We build cutting lines for plate and structural steel shops, and our customers now ask for a long-bed laser.
Please design a three-axis gantry CNC laser plate cutter, rated 12 kW.

1. Volume: 30 machines a year.
2. Cutting area: at least 2.5 x 15 m, so that two 6 m plates lie end to end with room to unload.
3. The table carries 470 kg/m2 (60 mm steel plate). Operators replace worn plate supports without tools.
4. Rapid moves: 50 m/min at 0.6 g in both horizontal axes, and 30 m/min vertically. Parts up to 3 m long hold ±0.3 mm.
5. With the head raised, the machine passes over cut parts that have tipped up 200 mm.
6. It takes our standard 12 kW autofocus head: 8 kg plus 2 kg of hoses, on four M6 screws at 116 x 105 mm. The fibre must never bend tighter than 200 mm. The head needs nitrogen at 20 bar and two water lines.
7. Bay: 24 m long, 5.5 m wide, 2.4 m high. Cabinet, laser source and chiller stand apart on the left, and only their leads may leave the bay, over the floor. Nothing goes under the floor, which is up to 5 mm out of level. M8 and M10 anchors are set to your drawing.
8. The site crane lifts 1 t, and no rigid part may be longer than 5 m.
9. Supply is 380 V, three-phase. Electrics on the machine are IP54. Expect sparks, slag and metal dust.
10. A person who steps in ahead of or behind the moving gantry must stop it before its covers reach them. Stops follow EN 60204-1, category 1.
11. Duty is two shifts, with hand lubrication at most once a month.
12. Cost: at most 90,000 euros in parts and labour, without source, chiller and cabinet.

# The design

**What the brief sets**

1. *Masses and forces.* I allow 880 kg for everything that travels lengthwise. At 0.6 g that needs 880 x 5.9 = 5.2 kN. The cross-moving saddle with head and hoses is about 106 kg, so 0.62 kN. Both masses are estimates until weighed.

2. *Table.* With slats 140 mm apart, 470 kg/m2 puts 197 kg on each 3 m slat.

**Moving the gantry, not the plate**

3. *Moving gantry.* A moving table needs twice its own length: 2 x 15 = 30 m, in a 24 m bay. So the plate lies still.

4. *Rails on the floor, apart from the table.* Rails on the table frame would save steel, but every dropped plate would shake them and cutting heat would bend them. Two separate lines stand at 4000 mm gauge, each 20 m long.

5. *Rack drive on both sides.* A ball screw over 18 m would sag and whip. One motor with a cross shaft would wind up over 4 m. Each carriage gets its own servo and rack.

**A straight 20 m line from 4 m pieces**

6. *Girders.* The 5 m limit leads to five modules a line. Each is a welded S235 girder, 200 mm wide, with an 8 x 350 mm web, weighing about 350 kg. Stock plate keeps the cost down; a cast bed would need patterns. The top flange starts at 22 mm and is milled to 17 mm after stress relief, so welding distortion is cut away.

7. *Levelling.* There are 42 feet, mostly 1 m apart. Each stands on two M16 jack screws over an anchored floor plate, with a nominal 10 mm gap. Gaps of 7 to 12 mm take up the 5 mm in the floor. Slots allow 6 mm for setting the gauge.

8. *Guide and rack seats.* A 49.5 x 59.5 mm ground bar on a 110 x 12 mm foot is clamped to each girder. It is screwed together, because a weld would bow it. The size 35 guides bridge the bar joints and lie against datum pins. The bars stop 4 mm short of each other, so that a gauge can set the rack pitch across the joint.

**Carriages, beam and drives**

9. *Carriages.* A 20 mm plate rides on three blocks, two ahead of the beam and one behind, 1160 mm apart overall. Braking tips the gantry with 5.2 kN x 0.49 m / 1.16 m = 2.2 kN, shared by two carriages. Each carries about 4.3 kN of weight, and if a block is still pulled upward, its profile guide holds it down.

10. *Lengthwise drive.* A 7 N m servo, a 10:1 reducer and a pinion of 31.8 mm radius give 7 x 10 x 0.97 / 0.0318 = 2.13 kN continuous and 6.39 kN peak a side. With the saddle at one end, that side needs 481 kg x 5.9 = 2.8 kN. The pinion moves 200 mm a turn, so 50 m/min takes 2500 rpm of the motor's 3000.

11. *Beam.* It is a 250 x 200 mm extrusion in 6063-T6, 4.4 m long. Its seats for guides and rack are extruded and then milled. The outer 8 mm wall weighs 82 kg; the same wall in steel would weigh 240 kg, and both drives would have to accelerate it. Counting that wall alone, the saddle deflects it 0.44 mm down and, at 0.6 g, 0.19 mm sideways. The head's height control removes the first. One extrusion die is affordable at 30 beams a year.

12. *Cross drive.* A 1 kW servo gives 0.97 kN continuous against the 0.62 kN needed. It uses the same tooth size as the long axis. Two size 25 guides carry the saddle, one on top of the beam and one on its front.

13. *Vertical axis.* A rack's tooth play would disturb the height control, which reverses all the time. A 16 x 10 ball screw with a braked 750 W servo gives 1.35 kN against about 0.2 kN of weight. At 30 m/min it turns at 3000 rpm, the motor's rated speed. Travel is 315 mm. Saddle and slide are 6061-T6 plates, dowelled in pairs.

**A table that can be burnt**

14. *Frame.* Six modules of 100 x 150 x 5 mm box section weigh about 330 kg each. Steel shims come with the machine, one of 1 mm and two of 2 mm for each of the 36 pads, and take up the 5 mm in the floor. The model stands on a level floor and leaves them out, so they must be ordered besides its parts. Three slotted holders run along each module, and 4 mm slats drop in by hand. Over the middle holder a slat is 60 mm deep: 0.645 N/mm x 1440² / 8 over 2400 mm3 gives 70 MPa.

15. *Slats.* All 120 slots hold a slat, about 1.0 t in all. Fewer would save cost, but with one in every seventh slot each would carry seven times the load: 7 x 70 = 490 MPa, where S235 yields at 235 MPa.

**Leads over an 18.5 m stroke**

16. *Chains.* All three energy chains bend at 200 mm, the fibre's limit. The long chain is fixed near mid-stroke, which keeps it to about 12 m; fixed at one end it would need about 19 m. Where its upper run passes the fixed end, it glides on sheet-steel decks in the tray.

17. *Way out.* Leads leave on the left in two 54 mm conduits under a floor duct. Motor and signal cables end in one service plug.

**People, sparks and oil**

18. *Light curtains.* They travel with the gantry. Stopping takes 25 mm of response and 0.833² / (2 x 5.9) = 59 mm of ramp, 84 mm in all. The rear curtain leads the cover by 137 mm and the stop button by 98 mm. The front one leads by 405 mm.

19. *Protection.* Fire-resistant bellows cover the beam's guides and rack from above and in front. Folded sheet covers guard the drives. A pump oils every horizontal guide block and rack; the vertical axis has grease nipples.

**Making**

- Girders, carriages and end stops: laser-cut plate, MAG welded; girders and carriages are then stress relieved and milled on their seats.
- Table, posts and arms: sawn box section, welded.
- Covers, trays and trough: laser-cut and folded sheet, painted.
- Saddle, slide and drive plates: milled.
- Guides, racks, pinions, reducers, servos, screw, chains, bellows, curtains and head: bought.

**Assembly and service**

1. Anchor the floor plates, level and bolt the girders, set the gauge, tighten the tie bolts to 50 N m.
2. Clamp on the bars; fit guides and racks, run on the blocks and fit the end stops.
3. Lay the chain tray, conduits and floor duct; place the table, level it with its shims and drop in the slats.
4. Screw the carriages to the blocks, fit the long drives and set their mesh with the jack screws; then fit the long chain.
5. Bolt on and square the beam; add saddle, vertical axis and head.
6. Fit the bellows, the head housing and the other two chains; lay the leads, the fibre last. Close the covers, fit the curtain posts, put up the fence and test the stops.

Doors on keyholes open the rear covers and the head housing for service.

**Check**

The fence, the larger chains, the fibre's wider bends, the temperature sensor and the covers or scrapers for the floor guides and racks called for below are not yet in the model that follows; all five hold up its release, and so does the floor duct until it is allowed or removed.

- Cutting area: met, 3.0 x 16.8 m, all inside the limit switches.
- Table load: met by calculation in every bay, with 70 MPa in the slats and 8.3 N/mm x 2440² / 8 over 98,000 mm3 = 63 MPa in the middle bearers, against 235 MPa.
- Slat change without tools: met, each 8.5 kg slat lifts out of its open slots.
- Speed and acceleration: met by calculation, worst side included.
- ±0.3 mm over 3 m: to be tested; the rack joints are one risk, heat the other. Over 3 m the aluminium beam grows (23 - 12) x 10⁻⁶ x 3000 = 0.033 mm per kelvin more than the steel plate, so 9 K use up the 0.3 mm. The control must correct for this, with a temperature sensor that the model lacks.
- Tipped parts: met, 265 mm under the saddle and 296 mm under the raised nozzle, counted from the slats. Over a 60 mm plate, with the rails 3 mm low, 202 and 233 mm are left.
- Head: met for the screws, the mass and the water lines; the gas line is to be tested at 20 bar.
- Fibre: missed. It follows the chains' middle at 200 mm, with no margin; if it slipped to the inside of a 60 mm high chain it would bend at about 178 mm. Separators would hold it near the middle, but any play in them takes it below 200 mm. It needs chains that bend at 225 mm or more, which leave it 225 - 22.5 = 202.5 mm even at the inside. Their loops stand at least 50 mm higher, so the head housing's roof and the ends of all three chains have to be worked out anew. The fibre's conduit and its free bends are drawn at 200 mm too, and inside the conduit it could bend at 200 - 18 = 182 mm. They also need 225 mm or more, which leaves 225 - 18 = 207 mm in the conduit.
- Bay: met, 21.1 x 4.75 x 2.02 m with the vertical axis at its top, without the leads, their floor duct and the fence. Missed by the duct: it ends 4035 mm left of the machine's middle, and the bay at most 5500 - 2208 = 3292 mm. The buyer must allow it there, or it has to go.
- Floor level: met, by jack screws under the rails and by shims under the table, which has no levelling screws. The drawing for the 170 M10 and two M8 anchors has still to be made.
- Crane and length: met, about 380 kg for the heaviest girder and 4.4 m for the beam.
- Supply: met, all four servos are for 380 V.
- IP54: to be tested.
- Stopping for people: missed without a fence. By calculation the gantry stops in time for someone who stands still between the curtains, but at the rear not for someone who walks toward it: in 0.17 s of stopping, at 1.6 m/s, they add 0.27 m to the 84 mm, against a lead of 137 mm. The front's 405 mm leaves 47 mm, which an outstretched arm uses up. Nobody outside the curtains is seen, though the covers reach 0.14 m and the left chain arm 0.47 m further out. The curtains watch only from 0.84 to 1.21 m above the floor, so a hand lower down on the plate is not seen. A fence round the machine must keep people out of all these places, with gates that stop the gantry and stay locked until it stands; it may restart only by a reset from outside, once nobody is left within. It must also stop the laser's scattered light, which nothing on the machine does. It has to fit into the 5.5 - 4.75 = 0.75 m left of the bay's width, and unloading then waits for a standstill. Its line, its gates and their locks, its anchors and the opening for the leads have to be worked out.
- Category 1 stop: to be tested together with the cabinet.
- Two-shift duty and lubrication interval: to be tested.
- Cost: not costed, so the 90,000 euros are not shown; parts and labour have to be priced. Stock-plate girders, a single die and shared tooth size serve it; the full set of slats, the fence and the larger chains add to it.

Other weak spots: the floor guides and their racks lie open to sparks, slag and dust, with only the blocks' seals against them; covers or scrapers must be added before release. The lower vertical switch trips with the nozzle only 1 mm above the slats, or 2 mm below their tips if a 7 mm gap under the feet sets the rails 3 mm low. That is too late at speed to protect them or a thick plate; the height sensor must do that. The cross axis has only 28 mm between switch and buffer, so the 50 J buffer takes the saddle's 37 J.

design.py (build123d, millimetres) builds the pieces and their assembly, and ends with product, the parts list, where each made piece names the folder of its shop programs. Its other words: bodies: what moves as one, the first standing still; joins: how the copies of a body hold; joints: a tree, each at 0 in the pose drawn; stops: copies that meet at the end of a range; couples: gears, screws, belts and cables; cables: drawn only; order: each copy with the way it comes from, and how far; show: about six seconds of the product at work; stands: false if it is held, hung or bolted down; mounted: what a wall, door or bench holds; slings: cloth or cord fast to two bodies; carries: the load of its use; yearly: how many are made in a year; spec: the ratings, loads, sizes and flows of such a product; drives: what moves each axis; tools: tool points with their payload; unit: two parts of one bought reducer or screw; tolerances: datums, sizes and fits that matter, by piece. Part 1 of 5:

FILE: design.py
"""Ground-rail gantry fibre laser plate cutter, 12 kW. The machine's X runs along y, its Y along x."""
import math
from contextlib import contextmanager
from itertools import accumulate

from build123d import *


UP, DOWN, RIGHT, LEFT, BACK, FRONT = (0, 0, 1), (0, 0, -1), (1, 0, 0), (-1, 0, 0), (0, 1, 0), (0, -1, 0)
SIDES = (-1, 1)
CUT = Mode.SUBTRACT


def both(half, middle=0):
    return middle - half, middle + half


def row(pitch, count, middle=0):
    return [middle + pitch * (k - (count - 1) / 2) for k in range(count)]


def grid(*axes):
    """All points whose x, y and z are the numbers, or among the lists of numbers, given."""
    xs, ys, zs = (v if isinstance(v, (list, tuple)) else [v] for v in axes)
    return [(x, y, z) for x in xs for y in ys for z in zs]


def shifted(points, way, by):
    return [tuple(p + w * by for p, w in zip(point, way)) for point in points]


# ---- Standard sizes
PITCH = {4: 0.7, 5: 0.8, 6: 1, 8: 1.25, 10: 1.5, 12: 1.75, 16: 2}
CLEAR = {4: 4.5, 5: 5.5, 6: 6.6, 8: 9, 10: 11, 12: 13.5, 16: 17.5}  # ISO 273 medium
COUNTERBORE = {4: 8, 5: 9.5, 6: 11, 8: 14, 10: 17.5}
CAP_HEAD = {4: (7, 3), 5: (8.5, 4), 6: (10, 5), 8: (13, 6), 10: (16, 8)}  # ISO 4762: across, key
BUTTON_HEAD = {5: (9.5, 2.75, 3), 6: (10.5, 3.3, 4)}  # ISO 7380: across, high, key
HEX_HEAD = {12: (18, 7.5), 16: (24, 10)}  # ISO 4017: across flats, high
NUT_H = 14.8  # ISO 4032 M16
WASHER = {"Washer M10": (10.5, 20, 2), "Washer M16": (17, 30, 3), "Lock washer": (8.1, 14.8, 2),
          "Large washer M6": (6.4, 18, 1.6), "Large washer M8": (8.4, 30, 4), "Large washer M16": (17, 45, 6)}
SUNK_HEAD, COUNTERSINK, SUNK_HOLE = 22.4, 23, 12  # ISO 10642 M10, in an ISO 273 coarse hole
CLINCH_HOLE, STUD = 6.4, (6, 18)  # self-clinching nut M5, flush-head clinch stud M6
DOWELS = {"Dowel": (8, 28), "Rack dowel": (8, 60), "Saddle dowel": (6, 20), "Datum pin": (4, 16)}  # ISO 2338 m6, in H7 holes
DOWEL, RACK_DOWEL, PIN, DATUM_PIN = DOWELS.values()
HOOK = dict(d=6, long=10, m=5, thread=9.5, head=(10, 4.5))  # ISO 7379 shoulder screw
GUIDE = {  # ISO 12090 profile guides
    35: dict(w=34, h=29, waist=25, m=8, hole=9, sink=12, top=55, gap=7.5, wide=70, long=112, steel=80, along=50, across=50, deep=12),
    25: dict(w=23, h=22, waist=16.6, m=6, hole=7, sink=9, top=40, gap=5.5, wide=48, long=84, steel=58, along=35, across=35, deep=8),
    20: dict(w=20, h=17.5, waist=14.6, m=5, hole=6, sink=8.5, top=30, gap=4.6, wide=44, long=77.5, steel=50.5, along=36, across=32, deep=6)}
GUIDE_PLAY, COVER_STRIP = 0.06, (20, 0.3)
SHOULDER, RELIEF = 3, (3, 1)  # the datum edge of the Y and Z guides' seats, and the groove at its foot
END_PORT, TOP_PORT = {35: 14, 25: 9}, 32  # a block's oil inlet below its top; size 20's grease inlet from its middle
MODULE, PINION_TEETH, PINION_LEAD, PINION_W, BACKLASH = 2, 30, 200, 22, 0.2
TOOTH_PITCH = PINION_LEAD / PINION_TEETH
PINION_R = PINION_LEAD / (2 * math.pi)
HELIX = math.acos(math.pi * MODULE / TOOTH_PITCH)
PRESSURE = math.atan(math.tan(math.radians(20)) / math.cos(HELIX))
RACK = 24
MESH = RACK - MODULE + PINION_R  # from the rack's back to the pinion's axis
SKIN, SHEET, STRAP = 2, 3, 5  # covers, trays, brackets
BEND_R = {SKIN: 2, SHEET: 3, STRAP: 6}
LEAD_IN, BLOCK_SINK = 0.5, 0.2
GROUND_OFF = 0.5  # stock on the bright bar of the T rails
MILLED_OFF = 5  # stock for the portal mill on the rail modules, the pedestals and the beam

# ---- Rail lines; x from the rail's middle, y from the module's middle
GAUGE, RAIL_START, RAIL_L = 4000, -4630, 4000
RAIL_MODULES = 5
RAIL_END = RAIL_START + RAIL_MODULES * RAIL_L
STATIONS, FIRST_STATION = row(1000, 4, 400), -1900
CLAMPS = [FIRST_STATION, *STATIONS]  # a pair on each side of every joint
FLOOR_PLATE, FOOT, LEVELLING_GAP = (320, 200, 20), (320, 160, 20), 10
TIE_BOLTS, JACK_SCREWS, GAUGE_SHIFT = [(130, -50, 0), (-130, 50, 0)], [(130, 50, 0), (-130, -50, 0)], 6  # tie bolts tightened to 50 N m
ANCHOR_HOLES = grid(both(70), both(50), FLOOR_PLATE[2])  # for the foundation's M10 anchors, which come with the building
FLANGE_W, FLANGE_T, WEB_H, WEB_T, RIB_T, RIB_SNIPE, END_T = 200, 15, 350, 8, 8, 15, 15
FOOT_Z = FLOOR_PLATE[2] + LEVELLING_GAP
WEB_Z = FOOT_Z + FOOT[2] + FLANGE_T + WEB_H / 2
DECK_T = 17  # the top flange as milled
DECK_Z = WEB_Z + WEB_H / 2 + DECK_T
JOINT_BOLTS = grid(both(60), 0, both(120))
T_FOOT, T_BAR = (110, 12), (50, 60)
T_HEAD = (T_BAR[0] - GROUND_OFF, T_BAR[1] - GROUND_OFF)
FOOT_SCREWS = row(540, 8)  # drilled through foot and head in one set-up
DATUM_PINS, DATUM_H = grid((GUIDE[35]["w"] + DATUM_PIN[0]) / 2, row(1000, 4), 0), 6  # the guide lies against them, on the rack's side
T_RAIL_L = RAIL_L - 4  # the gap lets a rack gauge set the pitch across each joint
T_FOOT_TOP = DECK_Z + T_FOOT[1]
SEAT_Z = T_FOOT_TOP + T_HEAD[1]
CLAMP_W, CLAMP_L, CLAMP_T, CLAMP_BOLT_X = 60, 60, 10, 72  # bolts tightened to 35 N m
CLAMP_H = T_FOOT[1] + CLAMP_T
X_GUIDE_SCREWS, SHORT_GUIDE_SCREWS = (row(80, count) for count in (50, 25))
X_RACK_L = 2000
X_RACK_END = 20  # a screw this near each end takes the helical teeth's upward and downward thrust at the joint
X_RACK_SCREWS, X_RACK_PIN, X_RACK_HOLE = [*row(240, 8), *both(X_RACK_L / 2 - X_RACK_END)], 40, 14  # racks tapped to order, from behind and between the guide's screws
END_STOP_H, END_STOP_W, END_STOP_T, STOP_RIB = 315, 212, 20, 80
X_BUFFER, X_BUFFER_AT, BUFFER_STUD = (63, 50), (75, 282), 20  # above the web's middle
X_FLAG, X_FLAG_X, X_FLAG_HOLES, X_OVERRUN = (300, 95.5), -85, both(49), 250

# ---- Chain tray and floor duct
TRAY_X, TRAY_Z, TRAY_W, TRAY_H, TRAY_L = -2430, 250, 200, 140, 2500
TRAY_GAP = (4430, 4690)
TRAYS = row(TRAY_L, 4, TRAY_GAP[0] - 2 * TRAY_L) + row(TRAY_L, 4, TRAY_GAP[1] + 2 * TRAY_L)
TRAY_WINDOW, TRAY_RUNGS = (110, 150), 10
TRAY_SCREW = (75, 14)
GLIDE_W, GLIDE_H, GLIDE_GAP, GLIDE_START = 190, 52, 2, TRAY_GAP[1] + 60  # the decks lap the trays' joints
DECK_SCREWS, BRIDGE_SCREWS = grid(-TRAY_W / 2, row(1190, 3, 30), 32), grid(-TRAY_W / 2, both(1220), 32)  # in a tray's outer wall
ARM_W, ARM_H, ARM_T, ARM_L = 60, 40, 6, 530
STAND_ANCHORS = grid(both(70), -ARM_W, 0)
DUCT_AT, DUCT_L, DUCT_W, DUCT_H = (-4035, 4320, 0), 915, 230, 140
DUCT_LIP = (60, 45)  # turned in at each end, on the side that the conduits leave free, for an M8 anchor
CONDUIT_D, CONDUIT_BORE, TIE, TIE_HEAD = 54, 48, (7.6, 1.6), (12, 7.6)  # corrugated conduit NW 48; a cable tie's strap and head
BUNDLE_AT = (-2740, 4267, CONDUIT_D / 2 + TIE[1])  # between the two conduits' mouths, outward of the tray
BUNDLE_RUN, BUNDLE_SWING = 1120, 28
CONDUITS = {"Hose": (-1, [(BUNDLE_RUN, 0), (850, BUNDLE_SWING), (150, -32)]),  # front or rear; each leg's length, and its angle from -x toward the back
            "Cable": (1, [(BUNDLE_RUN, 0), (850, BUNDLE_SWING)])}
TIES = [(0, 80), (0, 245), (1, 560), (1, 715)]  # leg, and distance along it
PLUG, PLUG_NECK, PLUG_ROOM = (110, 94, 82), (CONDUIT_D + 2 * TIE[1], 30), 50  # EN 175301-801 hood, size 32 B
CORES = ["left motor", "height", "control", "earth", "left encoder", "Z motor", "right motor", "Z encoder", "right encoder", "sensors", "Y encoder", "Y motor"]
CORE_RINGS, HOSE_PLACES = [(17.5, 9), (5, 3)], {"fibre": (0, -16), "gas": (-11, -4), "water out": (0, 0), "water in": (11, -4)}  # in the conduits
EARTH_Y, EARTH_Z, EARTH_SLACK = (RAIL_START + 180, 4100), 90, 120  # across to the right rail, in from the duct
EARTH_D, TERMINAL_T, TERMINAL_MOUTH = 7, 2, (8.5, 0, 47)
CRIMP_D, CRIMP_L = 4.5, 14  # the terminal's barrel takes the stripped end of the lead

# ---- Table
TABLE_START, TABLE_L, TABLE_MODULES = -2965, 2800, 6
BEARER_X, BEARER, BEARER_Z, TUBE_WALL, TUBE_R = (-1440, 0, 1440), (100, 150), 385, 5, 6
CROSS_L = BEARER_X[2] - BEARER[0]
LEG, LEG_INSET, PAD, VENT = 100, 180, (130, 10), 6.5
LEG_L = BEARER_Z - BEARER[1] / 2 - PAD[1]
HOLDER_T, HOLDER_H, SLAT_PLAY = 6, 90, 0.3
HOLDER_Z = BEARER_Z + BEARER[1] / 2
SLAT_L, SLAT_H, SLAT_T, SLAT_PITCH, SLAT_NOTCH, TABLE_TOP = 3000, 110, 4, 140, 10, 600
SLAT_TOOTH, SLAT_TOOTH_H, SLAT_TIP = 50, 40, 5
SLATS = range(TABLE_MODULES * TABLE_L // SLAT_PITCH)  # every slot holds a slat
JOINED_SLATS = [*range(19, 32), 47, 48, 50, *range(52, 58), *range(59, 73), 76, 82, 89, 96, 103, 110, 115]  # by slot; these bear the plates, which only touch the others
WORK_T = 6
WORK = {  # plates and offcuts on the slats: a corner, and the outline from there
    "Wide plate": ((15, 7400), [(0, 0), (1500, 0), (1500, 6000), (0, 6000)]),
    "Narrow plate": ((10, 7400), [(0, 0), (0, 6000), (-1220, 6000), (-1370, 0)]),
    "Left offcut": ((-1075, -270), [(0, 0), (650, 0), (650, 900), (0, 900)]),
    "Right offcut": ((800, 30), [(0, 0), (590, 0), (570, 620), (-20, 620)]),
    "Small offcut": ((350, 110), [(0, 0), (210, 0), (210, 400), (0, 400)]),
    "Pointed offcut": ((-230, -40), [(0, 0), (485, 345), (330, 540), (0, 540)]),
    "Strip offcut": ((-1315, 5960), [(0, 0), (65, 0), (110, 1230), (45, 1230)]),
    "Long offcut": ((65, 1100), [(0, 0), (100, 0), (100, 4280), (-405, 4280), (-405, 3080), (0, 3080)]),
    "Forked offcut": ((800, 1200), [(0, 0), (90, 0), (5, 2930), (210, 2950), (490, 0), (570, 0), (295, 3500), (390, 3500), (370, 4760),
                                    (-120, 4760), (-125, 4150), (-265, 4140), (-175, 2930), (-95, 2930)])}

# ---- End carriages; x outward from the rail's middle, y from the beam's middle, z from the plate's underside
SEAT_DEPTH, SEAT_R = 3, 10  # the milled seats of the blocks and the drive plate
CARRIAGE_Z = SEAT_Z + GUIDE[35]["top"] - SEAT_DEPTH
BASE_X, BASE_Y, BASE_T = (-118, 180), (-712, 650), 20
BASE_W, BASE_MID = BASE_X[1] - BASE_X[0], sum(BASE_X) / 2
X_BLOCKS, BLOCK_SEAT = (-600, -195, 560), ((BASE_X[0] - 2 * SEAT_R, 100), 120)  # the seats run out at the inner edge
X_DRIVE = (T_HEAD[0] / 2 + MESH, -345)
BUMPER_T, BUMPER_X, BUMPER_H = 20, (-70, 107), 76
PEDESTAL_Y, PEDESTAL_W, PEDESTAL_T, CAP_T, CAP_Y = (-155, 235), 278, 8, 15, (-165, 235)
LUG_X, LUG = 165, (10, 40, 30)
DRIVE_SEAT = ((-8, LUG_X), 220)
COVER_LOW, COVER_KNEE, COVER_TOP = 1, 210, 399
FRONT_COVER = [(-715, COVER_LOW), (-715, COVER_KNEE), (-510, COVER_TOP), (-195, COVER_TOP)]
FRONT_COVER_TAIL = [(FRONT_COVER[-1][0], 300), (-90, 300), (-90, COVER_LOW)]
FLANK_X = 206  # the front cover and the plate under it stand out beyond the pedestal
FACET_L, FACET_H, FACET_ANGLE = 150, 90, 50  # the flank's lower front corner is folded in
FACET_REACH = FACET_L * FACET_H / math.hypot(FACET_L, FACET_H)  # from the fold to the corner
FACET_IN = FACET_REACH * math.tan(math.radians(FACET_ANGLE))
FLANK_SCREWS = grid(0, (-490, -310, -130), BASE_T / 2)
REAR_COVER = [(236, COVER_TOP), (470, COVER_TOP), (653, COVER_KNEE), (653, COVER_LOW)]
FRONT_COVER_SCREWS, REAR_COVER_SCREWS = grid(0, (-650, -400, -150), BASE_T / 2), grid(0, (410, 610), BASE_T / 2)
ENTRY_NOTCH, ROOF_NOTCH = (390, 120), (270, 350)
COVER_LUG = 30
LUG_INSET = SKIN + COVER_LUG / 2
DOOR_LUGS = [(0, 355, COVER_TOP - LUG_INSET), (0, REAR_COVER[-1][0] - LUG_INSET, 170)]
DOOR_HOOKS, DOOR_GRIP = grid(0, (265, 445), COVER_TOP - LUG_INSET), (420, 320)
DOOR_LIFT, GRIP = 10, (100, 25)  # a door hangs in keyholes until it is lifted by its hand slot
STOP_BUTTON_Z = 130
POST, POST_WALL, POST_R, POST_L, POST_X, POST_Y, POST_ARM_L = 40, 5, 6, 760, 130, (-1120, 790), 540
POST_ARM_SCREWS, POST_ARM_HOLE = (445, 520), 50  # from the post
CURTAIN, CURTAIN_L, CURTAIN_Z, CURTAIN_OFF, HOLDER_CAP, HOLDER_SCREW = 50, 370, 470, 62, 20, 34
EDGING = (5, 1.5)  # lip, wall
LEAD_HOLE, GROMMET = 22, (28, 16, 2)  # flange, bore, lip
GUARD_X, GUARD_W, GUARD_H = (53, 130), 102, 91
LEAD_HOLES = [(POST_X, -520), (POST_X, 190), (-25, -515), (-25, 475)]  # front and rear curtain, front and rear oil line
X_SWITCH = (X_FLAG_X, 450)
BOARD, BOARD_AT, BOARD_Z = (130, 76, 1.6), (90, 465), 15
BOARD_SCREWS = grid(both(58), both(31), 0)
SOCKETS = {"cabinet": (0, 28), "front receiver": (-36, 8), "rear receiver": (-12, 8), "left stop": (12, 8), "right stop": (36, 8),
           "X limit": (-36, -10), "Y limit": (-12, -10), "Z upper limit": (12, -10), "Z lower limit": (36, -10),
           "front sender": (-36, -26), "rear sender": (12, -26), "pump": (36, -26)}
BOX, BOX_INSIDE, BOX_FLOOR, BOX_LID = (160, 100, 74), (134, 94), 4, 6
BOX_SCREWS, BOX_LID_SCREWS = grid(both(73.5), both(20), 0), grid(both(73.5), both(42), BOX[2])  # all outside the gasket
GLANDS = dict(zip(["X limit", "front receiver", "front sender", "rear receiver", "Y limit", "cabinet",
                   "rear sender", "Z upper limit", "pump", "left stop", "Z lower limit", "right stop"], grid(row(24, 6), -BOX[1] / 2, (36, 60))))
GLAND = (19, 20)  # M16: across, long
LEAD_D = {name: 10 if name == "cabinet" else 4 if "limit" in name else 5 for name in SOCKETS}
PUMP = (96, 70, 190)
OIL_D, OIL_HOLE, FITTING = 4, 14, (8, 12)
DISTRIBUTOR, X_DISTRIBUTOR, X_OILER = (100, 20, 30), (-85, 570), (T_HEAD[0] / 2 + RACK - MODULE, -480)
DISTRIBUTOR_SCREWS, OUTLETS = grid(both(42), 0, DISTRIBUTOR[2]), grid(row(14, 5), 0, DISTRIBUTOR[2])

# ---- Drives; z from the flange face
REDUCER = {
    "X": dict(flange=142, body=140, spigot=130, nose=15, circle=165, m=10, long=160, shaft=40, key=(12, 3), tight=0.04, motor=130,
              shoulder=30, reach=112, hub=55, centre=16),
    "Y": dict(flange=90, body=88, spigot=80, nose=10, circle=100, m=6, long=110, shaft=22, key=(6, 2.5), tight=0.03, motor=80,
              shoulder=12, reach=48, hub=36, centre=8)}  # centre: the DIN 332 thread in the shaft's end
DRIVE_PLATE = {"X": dict(size=(160, 210, 26), slots=(55, 88), m=10, along=0), "Y": dict(size=(150, 110, 12), slots=(62, 35), m=6, along=90)}
X_DRIVE_Z = BASE_T - SEAT_DEPTH + DRIVE_PLATE["X"]["size"][2]  # the reducer's flange, above the carriage plate's underside
SERVO = {130: dict(spigot=110, circle=145, m=8, flange=12, shaft=22, reach=50, key=(6, 2.5)),
         80: dict(spigot=70, circle=90, m=6, flange=8, shaft=19, reach=35, key=(6, 2.5))}
MOTOR = {"X": (130, 180), "Y": (80, 130), "Z": (80, 140)}  # flange, length
PLUG_OUT, POWER_PLUG, ENCODER_PLUG = 20, 65, 18  # out of the case; below its end
MESH_SHIFT, PINION_HOLE, END_GAP = 6, 86, 1  # the end washer bears on the pinion, clear of the shaft; its screw is tightened to 80 N m on X, 20 on Y

# ---- Beam; y and z from its middle
BEAM_Z, BEAM_L, BEAM_W, BEAM_H = 980, 4400, 250, 200
BEAM_WALL, BEAM_RIB, BEAM_CORE, BEAM_BOSS, LIP, SEAT = 8, 5, (110, 80), 26, (30, 15), (34, 5)
BEAM_FOOT, BEAM_SEAT_L = BEAM_Z - BEAM_H / 2 - CARRIAGE_Z, 325
PEDESTAL_H = BEAM_FOOT - CAP_T - BASE_T
WALL_WINDOW, WALL_WINDOW_Z, WALL_WINDOW_R = (220, 210), 135, 25
LIP_Y = BEAM_W / 2 + 16.5
BEAM_BOLTS, BEAM_DOWEL = grid(row(100, 3), both(LIP_Y), 0), 50
TOP_SEAT, FRONT_SEAT = BEAM_H / 2 + SEAT[1], -BEAM_W / 2 - SEAT[1]
TOP_GUIDE_Y, FRONT_GUIDE_Z, Y_RACK_Y, Y_RACK_Z = 40, -45, -115, TOP_SEAT + 12
Y_RACK_SEAT = (Y_RACK_Y - 5, Y_RACK_Y + RACK - 6)
Y_GUIDE_L, Y_RACK_L, Y_STROKE, SADDLE_X = 3400, 1600, 3000, -212
Y_TRIP, Y_OVERRUN = 12, 40  # from the end of the stroke to the limit switch, and to the buffer
Y_GUIDE_SCREWS = row(60, 57)
Y_RACK_SCREWS = grid(row(125, 13), 8, RACK)
Y_STOP, Y_STOP_Y, Y_BUFFER, Y_BUFFER_Z = (25, 60, 40), -10, (40, 32), 21
Y_STOP_SCREWS, Y_STOP_SINK = grid(0, both(20), Y_STOP[2]), 18
Y_FLAG, Y_SWITCH_Y = (60, 20, 12), 85
Y_FLAG_SCREWS = grid(both(18), 0, Y_FLAG[2])
END_CAP_SCREWS = grid(0, both(BEAM_W / 2 - BEAM_BOSS / 2), both(BEAM_H / 2 - BEAM_BOSS / 2))
BELLOWS_Y, BELLOWS_Z, CLOTH, BELLOWS_FRAME = (-190, 80), (-83, 180), 1.5, 3
PLEATS, FLANK = 64, 35  # 4480 of cloth, of which the saddle at the far buffer draws out 80%
STIFFENER_EVERY, STIFFENER_T, TOP_SHOES, FRONT_SHOE, SHOE_PLAY = 8, 1, ((-75, -50), (60, 72)), (20, 60), 0.3
BELLOWS_SCREWS = [(0, BELLOWS_Y[1] + 11, BELLOWS_Z[1] - 13), (0, BELLOWS_Y[0] + 13, BELLOWS_Z[0] - 11)]
TROUGH_Y, TROUGH_Z, TROUGH_LIP, TROUGH_X, LID_END, LID_Z = (190, 400), 100, 28, (-2290, -40, 2210), -200, (106, 172)
TROUGH_BRACKETS, BRACKET_FLANGE, BRACKET_H = row(820, 6), 40, (90, 65)
BRACKET_BEAM_SCREWS, BRACKET_TRAY_SCREWS = grid(26, BEAM_W / 2, (25, 60)), grid(26, (208, 382), TROUGH_Z)
LID_SCREWS = grid(row(950, 3, -1245), 0, 118)
TROUGH_WINDOW, TROUGH_WINDOW_X, CROSSING, CROSSING_Z, WINDOW_R = (220, 110), -1850, (110, 30), 58, 8

# ---- Saddle; x from its middle, y and z from the beam's middle
SADDLE_W, CHEEK_T, SADDLE_T, TOP_T, SADDLE_Z, SADDLE_BACK = 256, 10, 25, 15, (-115, 390), 170
SADDLE_HALF = SADDLE_W / 2 + CHEEK_T
SADDLE_REAR = FRONT_SEAT - GUIDE[25]["top"]
SADDLE_FACE = SADDLE_REAR - SADDLE_T
TOP_Z = TOP_SEAT + GUIDE[25]["top"] + TOP_T
Y_BLOCKS, Y_DRIVE = both(85), (0, Y_RACK_Y + MESH)
Y_FLAG_X = Y_STROKE / 2 + Y_TRIP + Y_FLAG[0] / 2
Y_STOP_X = Y_STROKE / 2 + Y_OVERRUN + SADDLE_HALF + Y_BUFFER[1] + Y_STOP[0] / 2
CORNER_SCREWS = grid((-112, -20, 20, 112), SADDLE_FACE, TOP_Z - TOP_T / 2)
CORNER_PINS = grid(both(66), SADDLE_REAR, TOP_Z - TOP_T / 2)
JACK, JACK_AXIS = (50, 16, 16), 7
JACK_BLOCK_SCREWS = grid(both(17), 0, JACK[2])
Y_PLATE_BACK = Y_DRIVE[1] + DRIVE_PLATE["Y"]["size"][1] / 2
JACK_Y = Y_PLATE_BACK + MESH_SHIFT + 2 + JACK[1] / 2
Y_DISTRIBUTOR, Y_OILER, Y_OIL_HOLES = (0, 135), (100, Y_RACK_Y + RACK - MODULE), [(-25, 55), (-42, -138)]
CHEEK = [(-235, -110), (-158, -110), (-158, 133), (-122, 133), (-122, 144), (-84, 144), (-84, 133), (-25, 133), (-25, 104), (5, 104), (5, 133),
         (SADDLE_BACK, 133), (SADDLE_BACK, 210), (-235, 210)]
CHEEK_FRONT_SCREWS, CHEEK_TOP_SCREWS = grid(0, SADDLE_REAR - SADDLE_T / 2, (-10, 90, 190)), grid(0, (-60, 0, 120), TOP_Z - TOP_T / 2)
Z_BAR, Z_GUIDE_X, Z_GUIDE_L, Z_GUIDE_Z, Z_GUIDE_SCREWS = (30, 25), both(80), 500, 140, row(60, 9)
Z_BAR_PINS = grid(0, 0, both(210))
Z_RANGE, Z_OVERRUN, SLIDE_Z, Z_BLOCKS = (-175, 140), 10, 160, both(42)
SLIDE_W, SLIDE_T, SLIDE_SPAN = 210, 20, (-230, 85)
SLIDE_REAR = SADDLE_FACE - Z_BAR[1] - GUIDE[20]["top"]
SUPPORT_W, SUPPORT_H, SUPPORT_AXIS, SUPPORT_SHOULDER = 60, 43, 25, 32.5  # BK12 and BF12 bearing supports
SCREW_Y = SADDLE_FACE - SUPPORT_AXIS
SCREW_D, SCREW_LEAD, SCREW_L, SCREW_TOP = 16, 10, 400, 305
NUT_D, NUT_L, NUT_FLANGE, NUT_CIRCLE = 28, 57, (48, 40, 10), 38  # DIN 69051 nut
NUT_SEAT, NUT_SEAT_Z = (64, 52, 40), -20
NUT_SEAT_SCREWS = grid(both(23), 0, both(10, NUT_SEAT_Z - NUT_SEAT[2] / 2))
NUT_SEAT_PINS = grid(both(10), 0, NUT_SEAT_Z - 28)
NIPPLES = [*grid(Z_GUIDE_X, -SLIDE_T, [z + TOP_PORT for z in Z_BLOCKS]), (-52, -SLIDE_T, 12)]  # over each block's inlet; the last is piped to the ball nut
RING_H = 10
FIXED_L, FLOATING_L = 25, 20
FIXED_Z = SLIDE_Z + NUT_SEAT_Z + NUT_FLANGE[2] + Z_RANGE[1] + RING_H
FLOATING_Z = SLIDE_Z + NUT_SEAT_Z + NUT_FLANGE[2] - NUT_L + Z_RANGE[0] - RING_H - FLOATING_L
FIXED_SCREWS, FLOATING_SCREWS = grid(both(23), 0, both(6.5, FIXED_L / 2)), grid(both(23), 0, FLOATING_L / 2)
COUPLING, COUPLING_Z, COUPLING_SCREWS = (40, 48), 342, grid(14.5, -5, (7, 41))
Z_BRACKET, Z_BRACKET_SCREWS = (170, 95, 15), grid((-69, -54, 54, 69), SUPPORT_AXIS + SADDLE_T / 2, 0)
Z_BRACKET_PINS = grid(both(43), SUPPORT_AXIS + SADDLE_T / 2, 0)
Z_FLAG, Z_FLAG_AT = (16, 32, 30), (42, 48)
Z_FLAG_SCREWS = grid(Z_FLAG_AT[0], 0, both(8, Z_FLAG_AT[1]))
Z_SWITCHES = grid(Z_FLAG_AT[0], SADDLE_REAR, [SLIDE_Z + Z_FLAG_AT[1] + end + side * (Z_FLAG[2] / 2 - Z_OVERRUN) for side, end in zip(SIDES, Z_RANGE)])
Z_SWITCH_LEAD_Y = -138
SWITCH_D, SWITCH_PITCH, SWITCH_REACH, SWITCH_TAIL = 12, 1, 46, 16

# ---- Z housing
HOUSING_TOP = 565
HOUSING = [(-505, -110), (-505, 405), (-455, HOUSING_TOP), (400, HOUSING_TOP), (400, BELLOWS_Z[1] + 3)]
HOUSING_TAIL = [(BELLOWS_Y[0] - 3, HOUSING[-1][1]), (BELLOWS_Y[0] - 3, HOUSING[0][1])]
HEAD_NOTCH, NOTCH_CORNER, ROOF_OPENING = (160, 92), 35, (244, -440, -210)
ROOF_WAY, ROOF_WAY_AT = (105, 90), (25, 120)  # behind the Z chain
BAFFLE, BAFFLE_NOTCH = (272, 140), (96, 126)
HOUSING_LUGS = [(0, HOUSING[0][0] + LUG_INSET, -80), (0, -100, HOUSING_TOP - LUG_INSET), (0, HOUSING[-1][0] - LUG_INSET, 210)]
HOUSING_HOOKS, HOUSING_GRIP = [(0, HOUSING[0][0] + LUG_INSET, 370), (0, HOUSING[-1][0] - LUG_INSET, 510)], (-50, 470)
HOUSING_SCREWS = [(0, -215, -85), (0, -215, 195), (0, 150, 195)]

# ---- Head; z from the nozzle's tip. On the slide, y is from its rear face and z from the blocks' middle
HEAD_PLATE, HEAD_PLATE_Z = (140, 15, 180), -100
HEAD_PLATE_SCREWS = grid(both(45), -SLIDE_T, both(75, HEAD_PLATE_Z))
HEAD_PLATE_PINS = grid(both(45), -SLIDE_T, HEAD_PLATE_Z)
HEAD_W, HEAD_BACK, HEAD_BODY, HEAD_TOP, NOZZLE_Z, EAR_T = 96, 65, (90, 385), 435, -374, 10
HEAD_Y = -SLIDE_T - HEAD_PLATE[1] - HEAD_BACK
HEAD_SCREWS = grid(both(58), HEAD_BACK, (220, 325))
LENS_D, LENS_T, WINDOW_Z, COLLIMATOR_Z, FOCUS_Z, FOCUS_CARRIER, FOCUS_RANGE = 38, 6, 140, 330, 230, (56, 40), 20
PORTS, PORT_H = {"water in": (0, 52), "water out": (20, -38), "control": (38, -12), "gas": (38, 20)}, 22
GAS_WAY = (6, 115)  # across, high
FIBRE_PLUG, PLUG_NIPPLES = (30, 90), grid(0, both(25), 45)  # its water comes in at the front and leaves at the back
AMPLIFIER, AMPLIFIER_AT = (28, 30, 70), (-88, -150)
AMPLIFIER_SCREWS = grid(AMPLIFIER_AT[0], -SLIDE_T, both(26, AMPLIFIER_AT[1]))
MAST_W, MAST_JOG, MAST_TOP, MAST_SCREWS = 90, 155, 310, grid(both(30), -SLIDE_T, (40, 70))

# ---- Energy chains: wide, high, link pitch
CHAIN = {"X": (188, 60, 100), "Y": (140, 60, 70), "Z": (96, 50, 55)}
CHAIN_R, CHAIN_WALL, TONGUE, TONGUE_T, TONGUE_INSET = 200, 1.5, 45, 6, 12
TRUNK_Y = 290
X_CHAIN_LOW, X_CHAIN_HIGH, X_CHAIN_ENDS, X_CHAIN_TIP = TRAY_Z + SHEET + CHAIN["X"][1] / 2, 600, (4330, 160), -3500
GLIDE_Z = X_CHAIN_LOW + CHAIN["X"][1] / 2  # the top of the lower run, the bridge and the decks
X_CHAIN_GLIDE = X_CHAIN_LOW + CHAIN["X"][1] + 2
X_CHAIN = [(TRAY_X, y, z) for y, z in [
    (X_CHAIN_ENDS[0], X_CHAIN_LOW), (X_CHAIN_TIP, X_CHAIN_LOW), (X_CHAIN_TIP, X_CHAIN_LOW + 2 * CHAIN_R), (-3150, X_CHAIN_LOW + 2 * CHAIN_R),
    (-2150, X_CHAIN_GLIDE), (-700, X_CHAIN_GLIDE), (60, X_CHAIN_HIGH), (X_CHAIN_ENDS[1], X_CHAIN_HIGH)]]
CHAIN_ARM_X, CHAIN_ARM_Y = (186, 533), (X_CHAIN_ENDS[1], 360)
OUTRIGGER, OUTRIGGER_START = (50, 12), 40
CHAIN_ARM_TOP = X_CHAIN_HIGH + CHAIN["X"][1] / 2 + SHEET - CARRIAGE_Z
CHAIN_ARM_SCREWS = grid((60, 160), CHAIN_ARM_Y[1], BASE_T)
Y_CHAIN_LOW, Y_CHAIN_START, Y_CHAIN_TIP = BEAM_Z + TROUGH_Z + SHEET + CHAIN["Y"][1] / 2, -100, 1215
Y_CHAIN = [(x, TRUNK_Y, Y_CHAIN_LOW + z) for x, z in [(Y_CHAIN_START, 0), (Y_CHAIN_TIP, 0), (Y_CHAIN_TIP, 2 * CHAIN_R), (SADDLE_X + SADDLE_HALF, 2 * CHAIN_R)]]
Z_CHAIN_Y, Z_CHAIN_START, Z_CHAIN_TIP = SLIDE_REAR + HEAD_Y, BEAM_Z + HOUSING_TOP + 90, 1925
Z_CHAIN = [(SADDLE_X, Z_CHAIN_Y + y, z) for y, z in [(2 * CHAIN_R, Z_CHAIN_START), (2 * CHAIN_R, Z_CHAIN_TIP), (0, Z_CHAIN_TIP), (0, BEAM_Z + SLIDE_Z + MAST_TOP)]]
CHAIN_WAYS = {"X": (X_CHAIN, RIGHT, (DOWN, UP)), "Y": (Y_CHAIN, BACK, (DOWN, UP)), "Z": (Z_CHAIN, RIGHT, (FRONT, BACK))}  # corners, across, the tongues' sides


# ======== Features that many pieces share
def spots(points, out):
    return [Plane(point, z_dir=out).location for point in points]


def corners(circle, z=0):
    return grid(both(circle / math.sqrt(8)), both(circle / math.sqrt(8)), z)


def about(points, origin):
    return shifted(points, origin, 1)


def block(x, y, z, mode=Mode.ADD):
    with Locations((sum(x) / 2, sum(y) / 2, sum(z) / 2)):
        Box(*(abs(b - a) for a, b in (x, y, z)), mode=mode)


def boss(d, points, out, height):
    with Locations(spots(points, out)):
        Cylinder(d / 2, height, align=(Align.CENTER, Align.CENTER, Align.MIN))


def bore(d, points, out, depth):
    with Locations(spots(points, out)):
        Cylinder(d / 2, depth, align=(Align.CENTER, Align.CENTER, Align.MAX), mode=CUT)


def barrel(d, low, high, mode=Mode.ADD):
    with Locations((0, 0, (low + high) / 2)):
        Cylinder(d / 2, high - low, mode=mode)


def blind_hole(d, depth, drill, drilled):
    """A tapped or reamed hole whose drill goes deeper and ends in its point."""
    with BuildPart(mode=Mode.PRIVATE) as hole:
        turned([(0, 0), (d / 2, 0), (d / 2, -depth), (drill / 2, -depth), (drill / 2, -drilled), (0, -drilled - 0.3 * drill)])
    return hole.part


def tapped(m, points, out, depth):
    hole = blind_hole(m, depth, m - PITCH[m], depth + 3 * PITCH[m])
    with Locations(spots(points, out)):
        add(hole, mode=CUT)


def pin_holes(points, out, pin=PIN):
    """Blind H7 holes that take half of a dowel."""
    hole = blind_hole(pin[0], pin[1] / 2 + 2, pin[0] - 0.2, pin[1] / 2 + 2.5)
    with Locations(spots(points, out)):
        add(hole, mode=CUT)


def sunk(m, points, out, through, depth=None):
    """Counterbored holes for cap screws."""
    bore(CLEAR[m], points, out, through)
    bore(COUNTERBORE[m], points, out, depth or m + 0.5)


def countersunk(points, out, through):
    with Locations(spots(points, out)):
        CounterSinkHole(SUNK_HOLE / 2, COUNTERSINK / 2, through, 90)


def across(axis, at):
    """The sketch plane square to an axis; its own axes are the other two, in order."""
    return {"x": Plane.YZ.offset(at), "y": Plane.XZ.offset(-at), "z": Plane.XY.offset(at)}[axis]


def pull(sketch, axis, span, mode=Mode.ADD):
    extrude(across(axis, span[0]) * sketch.sketch, span[1] - span[0], dir={"x": RIGHT, "y": BACK, "z": UP}[axis], mode=mode)


def round_off(sketch, points, radius):
    fillet([sketch.vertices().sort_by_distance((*point, 0))[0] for point in points], radius)


def prism(outline, axis, span, radius=0, rounded=None, mode=Mode.ADD):
    """An extruded outline, with all its corners or those in rounded filleted."""
    with BuildSketch() as section:
        Polygon(*outline, align=None)
        if radius:
            round_off(section, rounded or outline, radius)
    pull(section, axis, span, mode)


def window(u, v, axis, span, radius=8, mode=CUT):
    prism([(u[0], v[0]), (u[1], v[0]), (u[1], v[1]), (u[0], v[1])], axis, span, radius, mode=mode)


def folded(line, t, axis, span):
    """A bent strip. One face follows the line, and the metal lies to the right of it."""
    face = [Vector(*point) for point in line]
    ways = [(b - a).normalized() for a, b in zip(face, face[1:])]
    rights = [Vector(w.Y, -w.X) for w in ways]
    other = [p + (a + b) * (t / (1 + a.dot(b))) for p, a, b in zip(face, rights[:1] + rights, rights + rights[-1:])]
    with BuildSketch() as section:
        Polygon(*face, *other[::-1], align=None)
        for k in range(1, len(face) - 1):
            inner, outer = (face[k], other[k]) if ways[k - 1].cross(ways[k]).Z > 0 else (other[k], face[k])
            round_off(section, [(inner.X, inner.Y)], BEND_R[t])
            round_off(section, [(outer.X, outer.Y)], BEND_R[t] + t)
    pull(section, axis, span)


def box_tube(size, wall, axis, span, radius=TUBE_R):
    with BuildSketch() as section:
        RectangleRounded(*size, radius)
        RectangleRounded(size[0] - 2 * wall, size[1] - 2 * wall, radius - wall, mode=CUT)
    pull(section, axis, span)


def turned(profile, mode=Mode.ADD):
    with BuildSketch(Plane.XZ) as half:
        Polygon(*profile, align=None)
    revolve(half.sketch, Axis.Z, mode=mode)


def hexagon(flats, span, mode=Mode.ADD):
    with BuildSketch() as section:
        RegularPolygon(flats / 2, 6, major_radius=False)
    pull(section, "z", span, mode)


def octagon(flats, corner, span):
    with BuildSketch() as section:
        Rectangle(flats, flats)
        chamfer(section.vertices(), corner)
    pull(section, "z", span)


def keyed(d, key, span, mode=Mode.ADD, play=0.0):
    """A shaft end with its DIN 6885 key, or the bore that takes it."""
    barrel(d + play, *span, mode)
    block((0, d / 2 + key[1] + (0.3 if mode == CUT else 0)), both(key[0] / 2), span, mode)


def bends(points, radius):
    """The ends of the straights and arcs of a run through these corners, each with its direction."""
    at = [Vector(p) for p in points]
    ways = [(b - a).normalized() for a, b in zip(at, at[1:])]
    legs = [(b - a).length for a, b in zip(at, at[1:])]
    tans = [0, *(math.tan(math.radians(a.get_angle(b)) / 2) for a, b in zip(ways, ways[1:])), 0]
    run = [(at[0], ways[0])]
    for k in range(1, len(at) - 1):
        if tans[k] > 1e-3:
            reach = tans[k] * min(radius, legs[k - 1] / (tans[k - 1] + tans[k]), legs[k] / (tans[k] + tans[k + 1]))
            run += [(at[k] - ways[k - 1] * reach, ways[k - 1]), (at[k] + ways[k] * reach, ways[k])]
    run.append((at[-1], ways[-1]))
    return run[:1] + [b for a, b in zip(run, run[1:]) if (b[0] - a[0]).length > 0.5]


def centre_line(run):
    with BuildLine() as centre:
        for (a, way), (b, next_way) in zip(run, run[1:]):
            if way.get_angle(next_way) < 0.01:
                Line(a, b)
            else:
                TangentArc(a, b, tangent=way)
    return centre.wire()


def block_screws(size, along):
    """A guide block's four holes, for a guide that runs along x or y with its top up."""
    g = GUIDE[size]
    return grid(*[both(g["along"] / 2), both(g["across"] / 2)][::1 if along == "x" else -1], 0)


def chain_screws(axis, end, origin=(0, 0, 0)):
    """Where the two screws of a chain's fixed (0) or moving (1) end cross the face that carries it, from that origin."""
    points, wide, sides = CHAIN_WAYS[axis]
    tip, before = map(Vector, points[:2] if end == 0 else points[:-3:-1])
    middle = tip + (tip - before).normalized() * (TONGUE / 2) + Vector(sides[end]) * (CHAIN[axis][1] / 2) - Vector(origin)
    return [tuple(middle + Vector(wide) * by) for by in both(CHAIN[axis][0] / 2 - TONGUE_INSET)]


def tray_screws(ys=both(TRAY_L / 2) + (0,)):
    """Two studs on a diagonal at each arm; where two trays meet on an arm, each takes one."""
    return [(s * TRAY_SCREW[0], y + s * TRAY_SCREW[1], 0) for y in ys for s in SIDES if abs(y + s * TRAY_SCREW[1]) < TRAY_L / 2]


def in_conduit(name, u=0, v=0):
    """The corners of a line that lies u behind and v above a conduit's axis, from the machine outward."""
    side, legs = CONDUITS[name]
    angles = [math.radians(angle) for _, angle in legs]
    middle = list(accumulate((Vector(-math.cos(a), math.sin(a)) * long for a, (long, _) in zip(angles, legs)), initial=Vector(BUNDLE_AT) + Vector(0, 0, v)))
    backs = [Vector(math.sin(a), math.cos(a)) for a in angles]
    return [tuple(p + (a + b) * ((side * CONDUIT_D / 2 + u) / (1 + a.dot(b)))) for p, a, b in zip(middle, backs[:1] + backs, backs + backs[-1:])]


def slot_screws(axis):
    return grid(*map(both, DRIVE_PLATE[axis]["slots"]), 0)


BEAM_AT, SADDLE_AT = (0, 0, BEAM_Z), (SADDLE_X, 0, BEAM_Z)
SLIDE_AT = (SADDLE_X, SLIDE_REAR, BEAM_Z + SLIDE_Z)
NOZZLE_AT = about([SLIDE_AT], (0, HEAD_Y, NOZZLE_Z))[0]
X_BLOCK_SCREWS = [p for y in X_BLOCKS for p in about(block_screws(35, "y"), (0, y, BASE_T))]
TOP_BLOCK_SCREWS = [p for x in Y_BLOCKS for p in about(block_screws(25, "x"), (x, TOP_GUIDE_Y, TOP_Z))]
FRONT_BLOCK_SCREWS = [(x + u, SADDLE_FACE, FRONT_GUIDE_Z + v) for x in Y_BLOCKS for u, v, _ in block_screws(25, "x")]
Z_BLOCK_SCREWS = [(x + u, -SLIDE_T, z + v) for x in Z_GUIDE_X for z in Z_BLOCKS for u, v, _ in block_screws(20, "y")]
POST_SCREWS = [(POST_X, y - math.copysign(POST / 2 + by, y), 0) for y in POST_Y for by in POST_ARM_SCREWS]
PINION_DROP = {"X": X_DRIVE_Z + CARRIAGE_Z - SEAT_Z + RACK / 2,
               "Y": TOP_Z + DRIVE_PLATE["Y"]["size"][2] - Y_RACK_Z - RACK / 2}  # from the reducer's flange to the pinion's middle
OILER_L = {"X": BASE_T + CARRIAGE_Z - SEAT_Z - 2.5, "Y": TOP_Z - Y_RACK_Z - RACK - 2}  # each drips into its rack's teeth
X_DISTRIBUTOR_SCREWS = [(X_DISTRIBUTOR[0], X_DISTRIBUTOR[1] + x, BASE_T) for x, _, _ in DISTRIBUTOR_SCREWS]
SADDLE_BAR_PINS = [p for x in Z_GUIDE_X for p in about(Z_BAR_PINS, (x, SADDLE_FACE, Z_GUIDE_Z))]
SADDLE_BRACKET_PINS = about(Z_BRACKET_PINS, (0, SCREW_Y, SADDLE_Z[1]))
SEAT_PIN_HOLES = about(NUT_SEAT_PINS, (0, SLIDE_REAR - SCREW_Y, -NUT_SEAT_Z))
BRIDGE_AT = (TRAY_X, sum(TRAY_GAP) / 2, TRAY_Z)
BRIDGE_NUTS = [(x, middle + y - BRIDGE_AT[1], z) for middle, (x, y, z) in zip(TRAYS[3:5], BRIDGE_SCREWS[::-1])]


# ======== Rail lines
def make_floor_plate():
    with BuildPart() as plate:
        block(both(FLOOR_PLATE[0] / 2), both(FLOOR_PLATE[1] / 2), (0, FLOOR_PLATE[2]))
        bore(16, TIE_BOLTS, DOWN, FLOOR_PLATE[2])
        countersunk(ANCHOR_HOLES, UP, FLOOR_PLATE[2])
    return plate.part


def make_rail_foot():
    with BuildPart() as foot:
        window(both(FOOT[0] / 2), both(FOOT[1] / 2), "z", (0, FOOT[2]), mode=Mode.ADD)
        with BuildSketch():
            with Locations(TIE_BOLTS):
                SlotCenterToCenter(GAUGE_SHIFT, CLEAR[16])
        extrude(amount=FOOT[2], mode=CUT)
        bore(16, JACK_SCREWS, DOWN, FOOT[2])
    return foot.part


def make_bottom_flange():
    with BuildPart() as flange:
        Box(FLANGE_W, RAIL_L, FLANGE_T)
    return flange.part


def make_top_flange():
    with BuildPart() as flange:
        block(both(FLANGE_W / 2), both(RAIL_L / 2), (-DECK_T, 0))
        bore(12, grid(both(CLAMP_BOLT_X), CLAMPS, 0), UP, DECK_T)
    return flange.part


def make_rail_web():
    with BuildPart() as web:
        Box(WEB_T, RAIL_L - 2 * END_T, WEB_H)
    return web.part


def make_rail_rib():
    wide, high = (FLANGE_W - WEB_T) / 2, WEB_H / 2
    with BuildPart() as rib:
        prism([(RIB_SNIPE, -high), (wide, -high), (wide, high), (RIB_SNIPE, high), (0, high - RIB_SNIPE), (0, RIB_SNIPE - high)], "y", both(RIB_T / 2))
    return rib.part


def make_joint_plate():
    with BuildPart() as plate:
        Box(FLANGE_W, END_T, WEB_H)
        bore(CLEAR[16], shifted(JOINT_BOLTS, BACK, END_T / 2), BACK, END_T)
    return plate.part


def make_t_rail_foot():
    with BuildPart() as foot:
        block(both(T_FOOT[0] / 2), both(T_RAIL_L / 2), (0, T_FOOT[1]))
        countersunk(grid(0, FOOT_SCREWS, 0), DOWN, T_FOOT[1])
    return foot.part


def make_t_rail_head():
    half, racks = T_HEAD[0] / 2, both(X_RACK_L / 2)
    with BuildPart() as head:
        block(both(half), both(T_RAIL_L / 2), (-T_HEAD[1], 0))
        tapped(8, grid(0, X_GUIDE_SCREWS, 0), UP, 16)
        tapped(10, grid(0, FOOT_SCREWS, -T_HEAD[1]), DOWN, 18)
        pin_holes(DATUM_PINS, UP, DATUM_PIN)
        bore(CLEAR[6], grid(-half, [y + by for y in racks for by in X_RACK_SCREWS], -RACK / 2), LEFT, T_HEAD[0])
        bore(RACK_DOWEL[0], grid(-half, [y - X_RACK_PIN for y in racks], -RACK / 2), LEFT, T_HEAD[0])
    return head.part


def make_rail_clamp():
    with BuildPart() as clamp:
        prism([(0, 0), (0, CLAMP_W), (CLAMP_T, CLAMP_W), (CLAMP_T, CLAMP_T), (CLAMP_H, CLAMP_T), (CLAMP_H, 0)], "z", both(CLAMP_L / 2))
        bore(CLEAR[12], [(0, FLANGE_W / 2 - CLAMP_BOLT_X, 0)], LEFT, CLAMP_T)
    return clamp.part


def make_end_stop():
    with BuildPart() as stop:
        window(both(END_STOP_W / 2), (-WEB_H / 2, END_STOP_H), "y", both(END_STOP_T / 2), 8, Mode.ADD)
        bore(CLEAR[16], shifted(JOINT_BOLTS, BACK, END_STOP_T / 2), BACK, END_STOP_T)
        bore(10, [(X_BUFFER_AT[0], END_STOP_T / 2, X_BUFFER_AT[1])], BACK, END_STOP_T)
    return stop.part


def make_stop_rib():
    low, high, knee = 10 - WEB_H / 2, END_STOP_H - 10, JOINT_BOLTS[-1][2]
    with BuildPart() as rib:
        prism([(0, low), (END_STOP_T, low), (STOP_RIB, knee), (2 * END_STOP_T, high), (0, high)], "x", both(END_STOP_T / 2))
    return rib.part


def make_x_flag():
    half, high = X_FLAG[0] / 2, X_FLAG[1]
    with BuildPart() as flag:
        prism([(-half / 2, 0), (half / 2, 0), (half, high - 20), (half, high), (-half, high), (-half, high - 20)], "x", both(RIB_T / 2))
        bore(15, grid(RIB_T / 2, X_FLAG_HOLES, SEAT_Z - RACK / 2 - DECK_Z), RIGHT, RIB_T)  # a rack screw and its key pass here
    return flag.part


# ======== Chain tray and floor duct
def make_tray_arm():
    half = ARM_W / 2
    with BuildPart() as arm:
        prism([(-half, 0), (half, 0), (half, ARM_H), (half - ARM_T, ARM_H), (half - ARM_T, ARM_T), (ARM_T - half, ARM_T), (ARM_T - half, ARM_H), (-half, ARM_H)], "x", (0, ARM_L))
        bore(CLEAR[6], [(-TRAY_X - (GAUGE + WEB_T) / 2 - x, y, 0) for x, y, _ in tray_screws([0])], DOWN, ARM_T)
    return arm.part


def make_tray_stand():  # under the tray's near end, beyond the rail
    half = ARM_W / 2
    with BuildPart() as stand:
        folded([(-3 * half, STRAP), (-half, STRAP), (-half, TRAY_Z), (half, TRAY_Z)], STRAP, "x", both(TRAY_W / 2))
        bore(CLEAR[6], [(*TRAY_SCREW, TRAY_Z)], UP, STRAP)
        bore(CLEAR[10], STAND_ANCHORS, DOWN, STRAP)
    return stand.part


def make_chain_tray():
    half = TRAY_W / 2
    with BuildPart() as tray:
        folded([(half, TRAY_H), (half, 0), (-half, 0), (-half, TRAY_H)], SHEET, "y", both(TRAY_L / 2))
        with BuildSketch():
            with GridLocations(0, TRAY_L / TRAY_RUNGS, 1, TRAY_RUNGS):
                RectangleRounded(*TRAY_WINDOW, 8)
        extrude(amount=SHEET, mode=CUT)
        bore(STUD[0], tray_screws(), DOWN, SHEET)
        bore(CLEAR[6], chain_screws("X", 0, (TRAY_X, TRAYS[3], TRAY_Z)), UP, SHEET)
        bore(CLEAR[5], DECK_SCREWS + BRIDGE_SCREWS[:1], LEFT, SHEET)
    return tray.part


def glide_way(span, nuts):
    """An upturned channel on which the upper run glides once it has passed the lower run's end.
    One leg is screwed to the tray's outer wall; the other stands on the tray's floor, clear of the inner wall."""
    wall, top = SHEET - TRAY_W / 2, GLIDE_Z - TRAY_Z
    folded([(wall, top - GLIDE_H), (wall, top), (wall + GLIDE_W, top), (wall + GLIDE_W, SHEET)], SHEET, "y", (span[0] + GLIDE_GAP, span[1]))
    bore(CLINCH_HOLE, shifted(nuts, RIGHT, SHEET), LEFT, SHEET)

def make_glide_deck():
    middle = GLIDE_START - TRAY_GAP[1]
    with BuildPart() as deck:
        glide_way(both(TRAY_L / 2, middle), DECK_SCREWS)
        with BuildSketch(Plane.XY.offset(GLIDE_Z - TRAY_Z)):
            with Locations([(0, y) for y in row(TRAY_L / TRAY_RUNGS, TRAY_RUNGS, middle)]):
                RectangleRounded(*TRAY_WINDOW, 8)
        extrude(amount=-SHEET, mode=CUT)
    return deck.part


def make_glide_bridge():  # roofs the fibre, cables and hoses from the trays' gap to the chain's mouth
    span = [y - BRIDGE_AT[1] for y in (X_CHAIN_ENDS[0], GLIDE_START)]
    with BuildPart() as bridge:
        glide_way(span, BRIDGE_NUTS)
        block((0, TRAY_W / 2), both(TONGUE + 5, span[0]), (0, GLIDE_Z - TRAY_Z - GLIDE_H), CUT)  # over the chain's tongue
    return bridge.part


def make_floor_duct():  # a plain cover, open at both ends, that stands over the conduits
    half, (long, wide), corner = DUCT_W / 2, DUCT_LIP, BEND_R[SHEET] + SHEET
    with BuildPart() as duct:
        folded([(-half, 0), (-half, DUCT_H), (half, DUCT_H), (half, 0)], SHEET, "x", (0, DUCT_L))
        for side, x in zip(SIDES, (long / 2, DUCT_L - long / 2)):
            block(both(long / 2 + SHEET + 1, x), both(SHEET, side * half), (0, corner), CUT)
            folded([(side * half, wide), (side * half, 0), (side * (half - wide), 0)][::side], SHEET, "x", both(long / 2, x))
            bore(CLEAR[8], [(x, side * (half - (wide + corner) / 2), 0)], DOWN, SHEET)
    return duct.part


def make_conduit(name):
    run = bends(shifted(in_conduit(name), BUNDLE_AT, -1), CHAIN_R)
    path = centre_line(run)
    with BuildPart() as conduit:
        with BuildSketch(Plane(run[0][0], x_dir=UP, z_dir=run[0][1])):
            Circle(CONDUIT_D / 2)
            Circle(CONDUIT_BORE / 2, mode=CUT)
        sweep(path=path)
    return conduit.part


def make_cable_tie():
    (wide, thick), top = TIE, CONDUIT_D / 2
    with BuildPart() as tie:
        with BuildSketch(Plane.YZ):
            SlotCenterToCenter(CONDUIT_D, CONDUIT_D + 2 * thick)
            SlotCenterToCenter(CONDUIT_D, CONDUIT_D, mode=CUT)
        extrude(amount=wide / 2, both=True)
        block(both(TIE_HEAD[0] / 2), both(TIE_HEAD[0] / 2), (top, top + TIE_HEAD[1]))
    return tie.part


def make_service_plug():
    """From the conduit's end along x: the fitting that grips the conduit, the hood with its wiring room, and two keyed inserts."""
    (long, wide, high), (neck, grip), low = PLUG, PLUG_NECK, -BUNDLE_AT[2]
    with BuildPart() as plug:
        window(both(wide / 2), (low, low + high), "x", (0, long), 6, Mode.ADD)
        boss(neck - 0.2, [(0, 0, 0)], LEFT, grip)
        bore(CONDUIT_D, [(-grip, 0, 0)], LEFT, grip)
        bore(CONDUIT_BORE, [(0, 0, 0)], LEFT, PLUG_ROOM)
        for z in both(high / 4 - 1, low + high / 2):  # power and signal inserts, without their contacts
            window(both(wide / 2 - 8), both(high / 4 - 5, z), "x", (long - 15, long), 2)
        for out in (FRONT, BACK):  # pegs for the socket's latches
            boss(7, shifted(grid(long - 10, 0, both(22, low + high / 2)), out, wide / 2), out, 6)
    return plug.part


# ======== Table
def make_table_bearer():
    with BuildPart() as bearer:
        box_tube(BEARER, TUBE_WALL, "y", both(TABLE_L / 2))
    return bearer.part


def make_bearer_cap():
    with BuildPart() as cap:
        window(both(BEARER[0] / 2 - 2), both(BEARER[1] / 2 - 2), "y", both(SHEET / 2), 4, Mode.ADD)
    return cap.part


def make_table_cross_member():
    with BuildPart() as member:
        box_tube(BEARER, TUBE_WALL, "x", both(CROSS_L / 2))
        bore(VENT, [(0, 0, -BEARER[1] / 2)], DOWN, TUBE_WALL)
    return member.part


def make_table_leg():
    with BuildPart() as leg:
        box_tube((LEG, LEG), TUBE_WALL, "z", (0, LEG_L))
        bore(VENT, [(0, LEG / 2, LEG_L / 2)], BACK, TUBE_WALL)
    return leg.part


def make_table_pad():
    with BuildPart() as pad:
        window(both(PAD[0] / 2), both(PAD[0] / 2), "z", (0, PAD[1]), mode=Mode.ADD)
    return pad.part


def make_slat_holder():
    depth = HOLDER_Z + HOLDER_H - (TABLE_TOP - SLAT_H + SLAT_NOTCH)
    with BuildPart() as holder:
        with BuildSketch(Plane.YZ):
            Rectangle(TABLE_L, HOLDER_H, align=(Align.CENTER, Align.MIN))
            with Locations([(y, HOLDER_H) for y in row(SLAT_PITCH, TABLE_L // SLAT_PITCH)]):
                Rectangle(SLAT_T + SLAT_PLAY, 2 * depth, mode=CUT)
        extrude(amount=HOLDER_T / 2, both=True)
    return holder.part


def make_slat():
    root, tip = SLAT_TOOTH / 2 - SLAT_TIP / 2, SLAT_TIP / 2
    teeth = [(x + u, z) for x in row(SLAT_TOOTH, SLAT_L // SLAT_TOOTH)[::-1]
             for u, z in ((root, SLAT_H - SLAT_TOOTH_H), (tip, SLAT_H), (-tip, SLAT_H), (-root, SLAT_H - SLAT_TOOTH_H))]
    with BuildPart() as slat:
        with BuildSketch(Plane.XZ):
            Polygon((-SLAT_L / 2, 0), (SLAT_L / 2, 0), (SLAT_L / 2, SLAT_H - SLAT_TOOTH_H), *teeth, (-SLAT_L / 2, SLAT_H - SLAT_TOOTH_H), align=None)
            Rectangle(HOLDER_T + SLAT_PLAY, 2 * SLAT_NOTCH, mode=CUT)  # the middle holder locates it
            with Locations([(x, 0) for x in BEARER_X[::2]]):
                Rectangle(HOLDER_T + 4, 2 * SLAT_NOTCH, mode=CUT)
        extrude(amount=SLAT_T / 2, both=True)
    return slat.part


def make_work(name):
    with BuildPart() as plate:
        prism(WORK[name][1], "z", (0, WORK_T))
    return plate.part
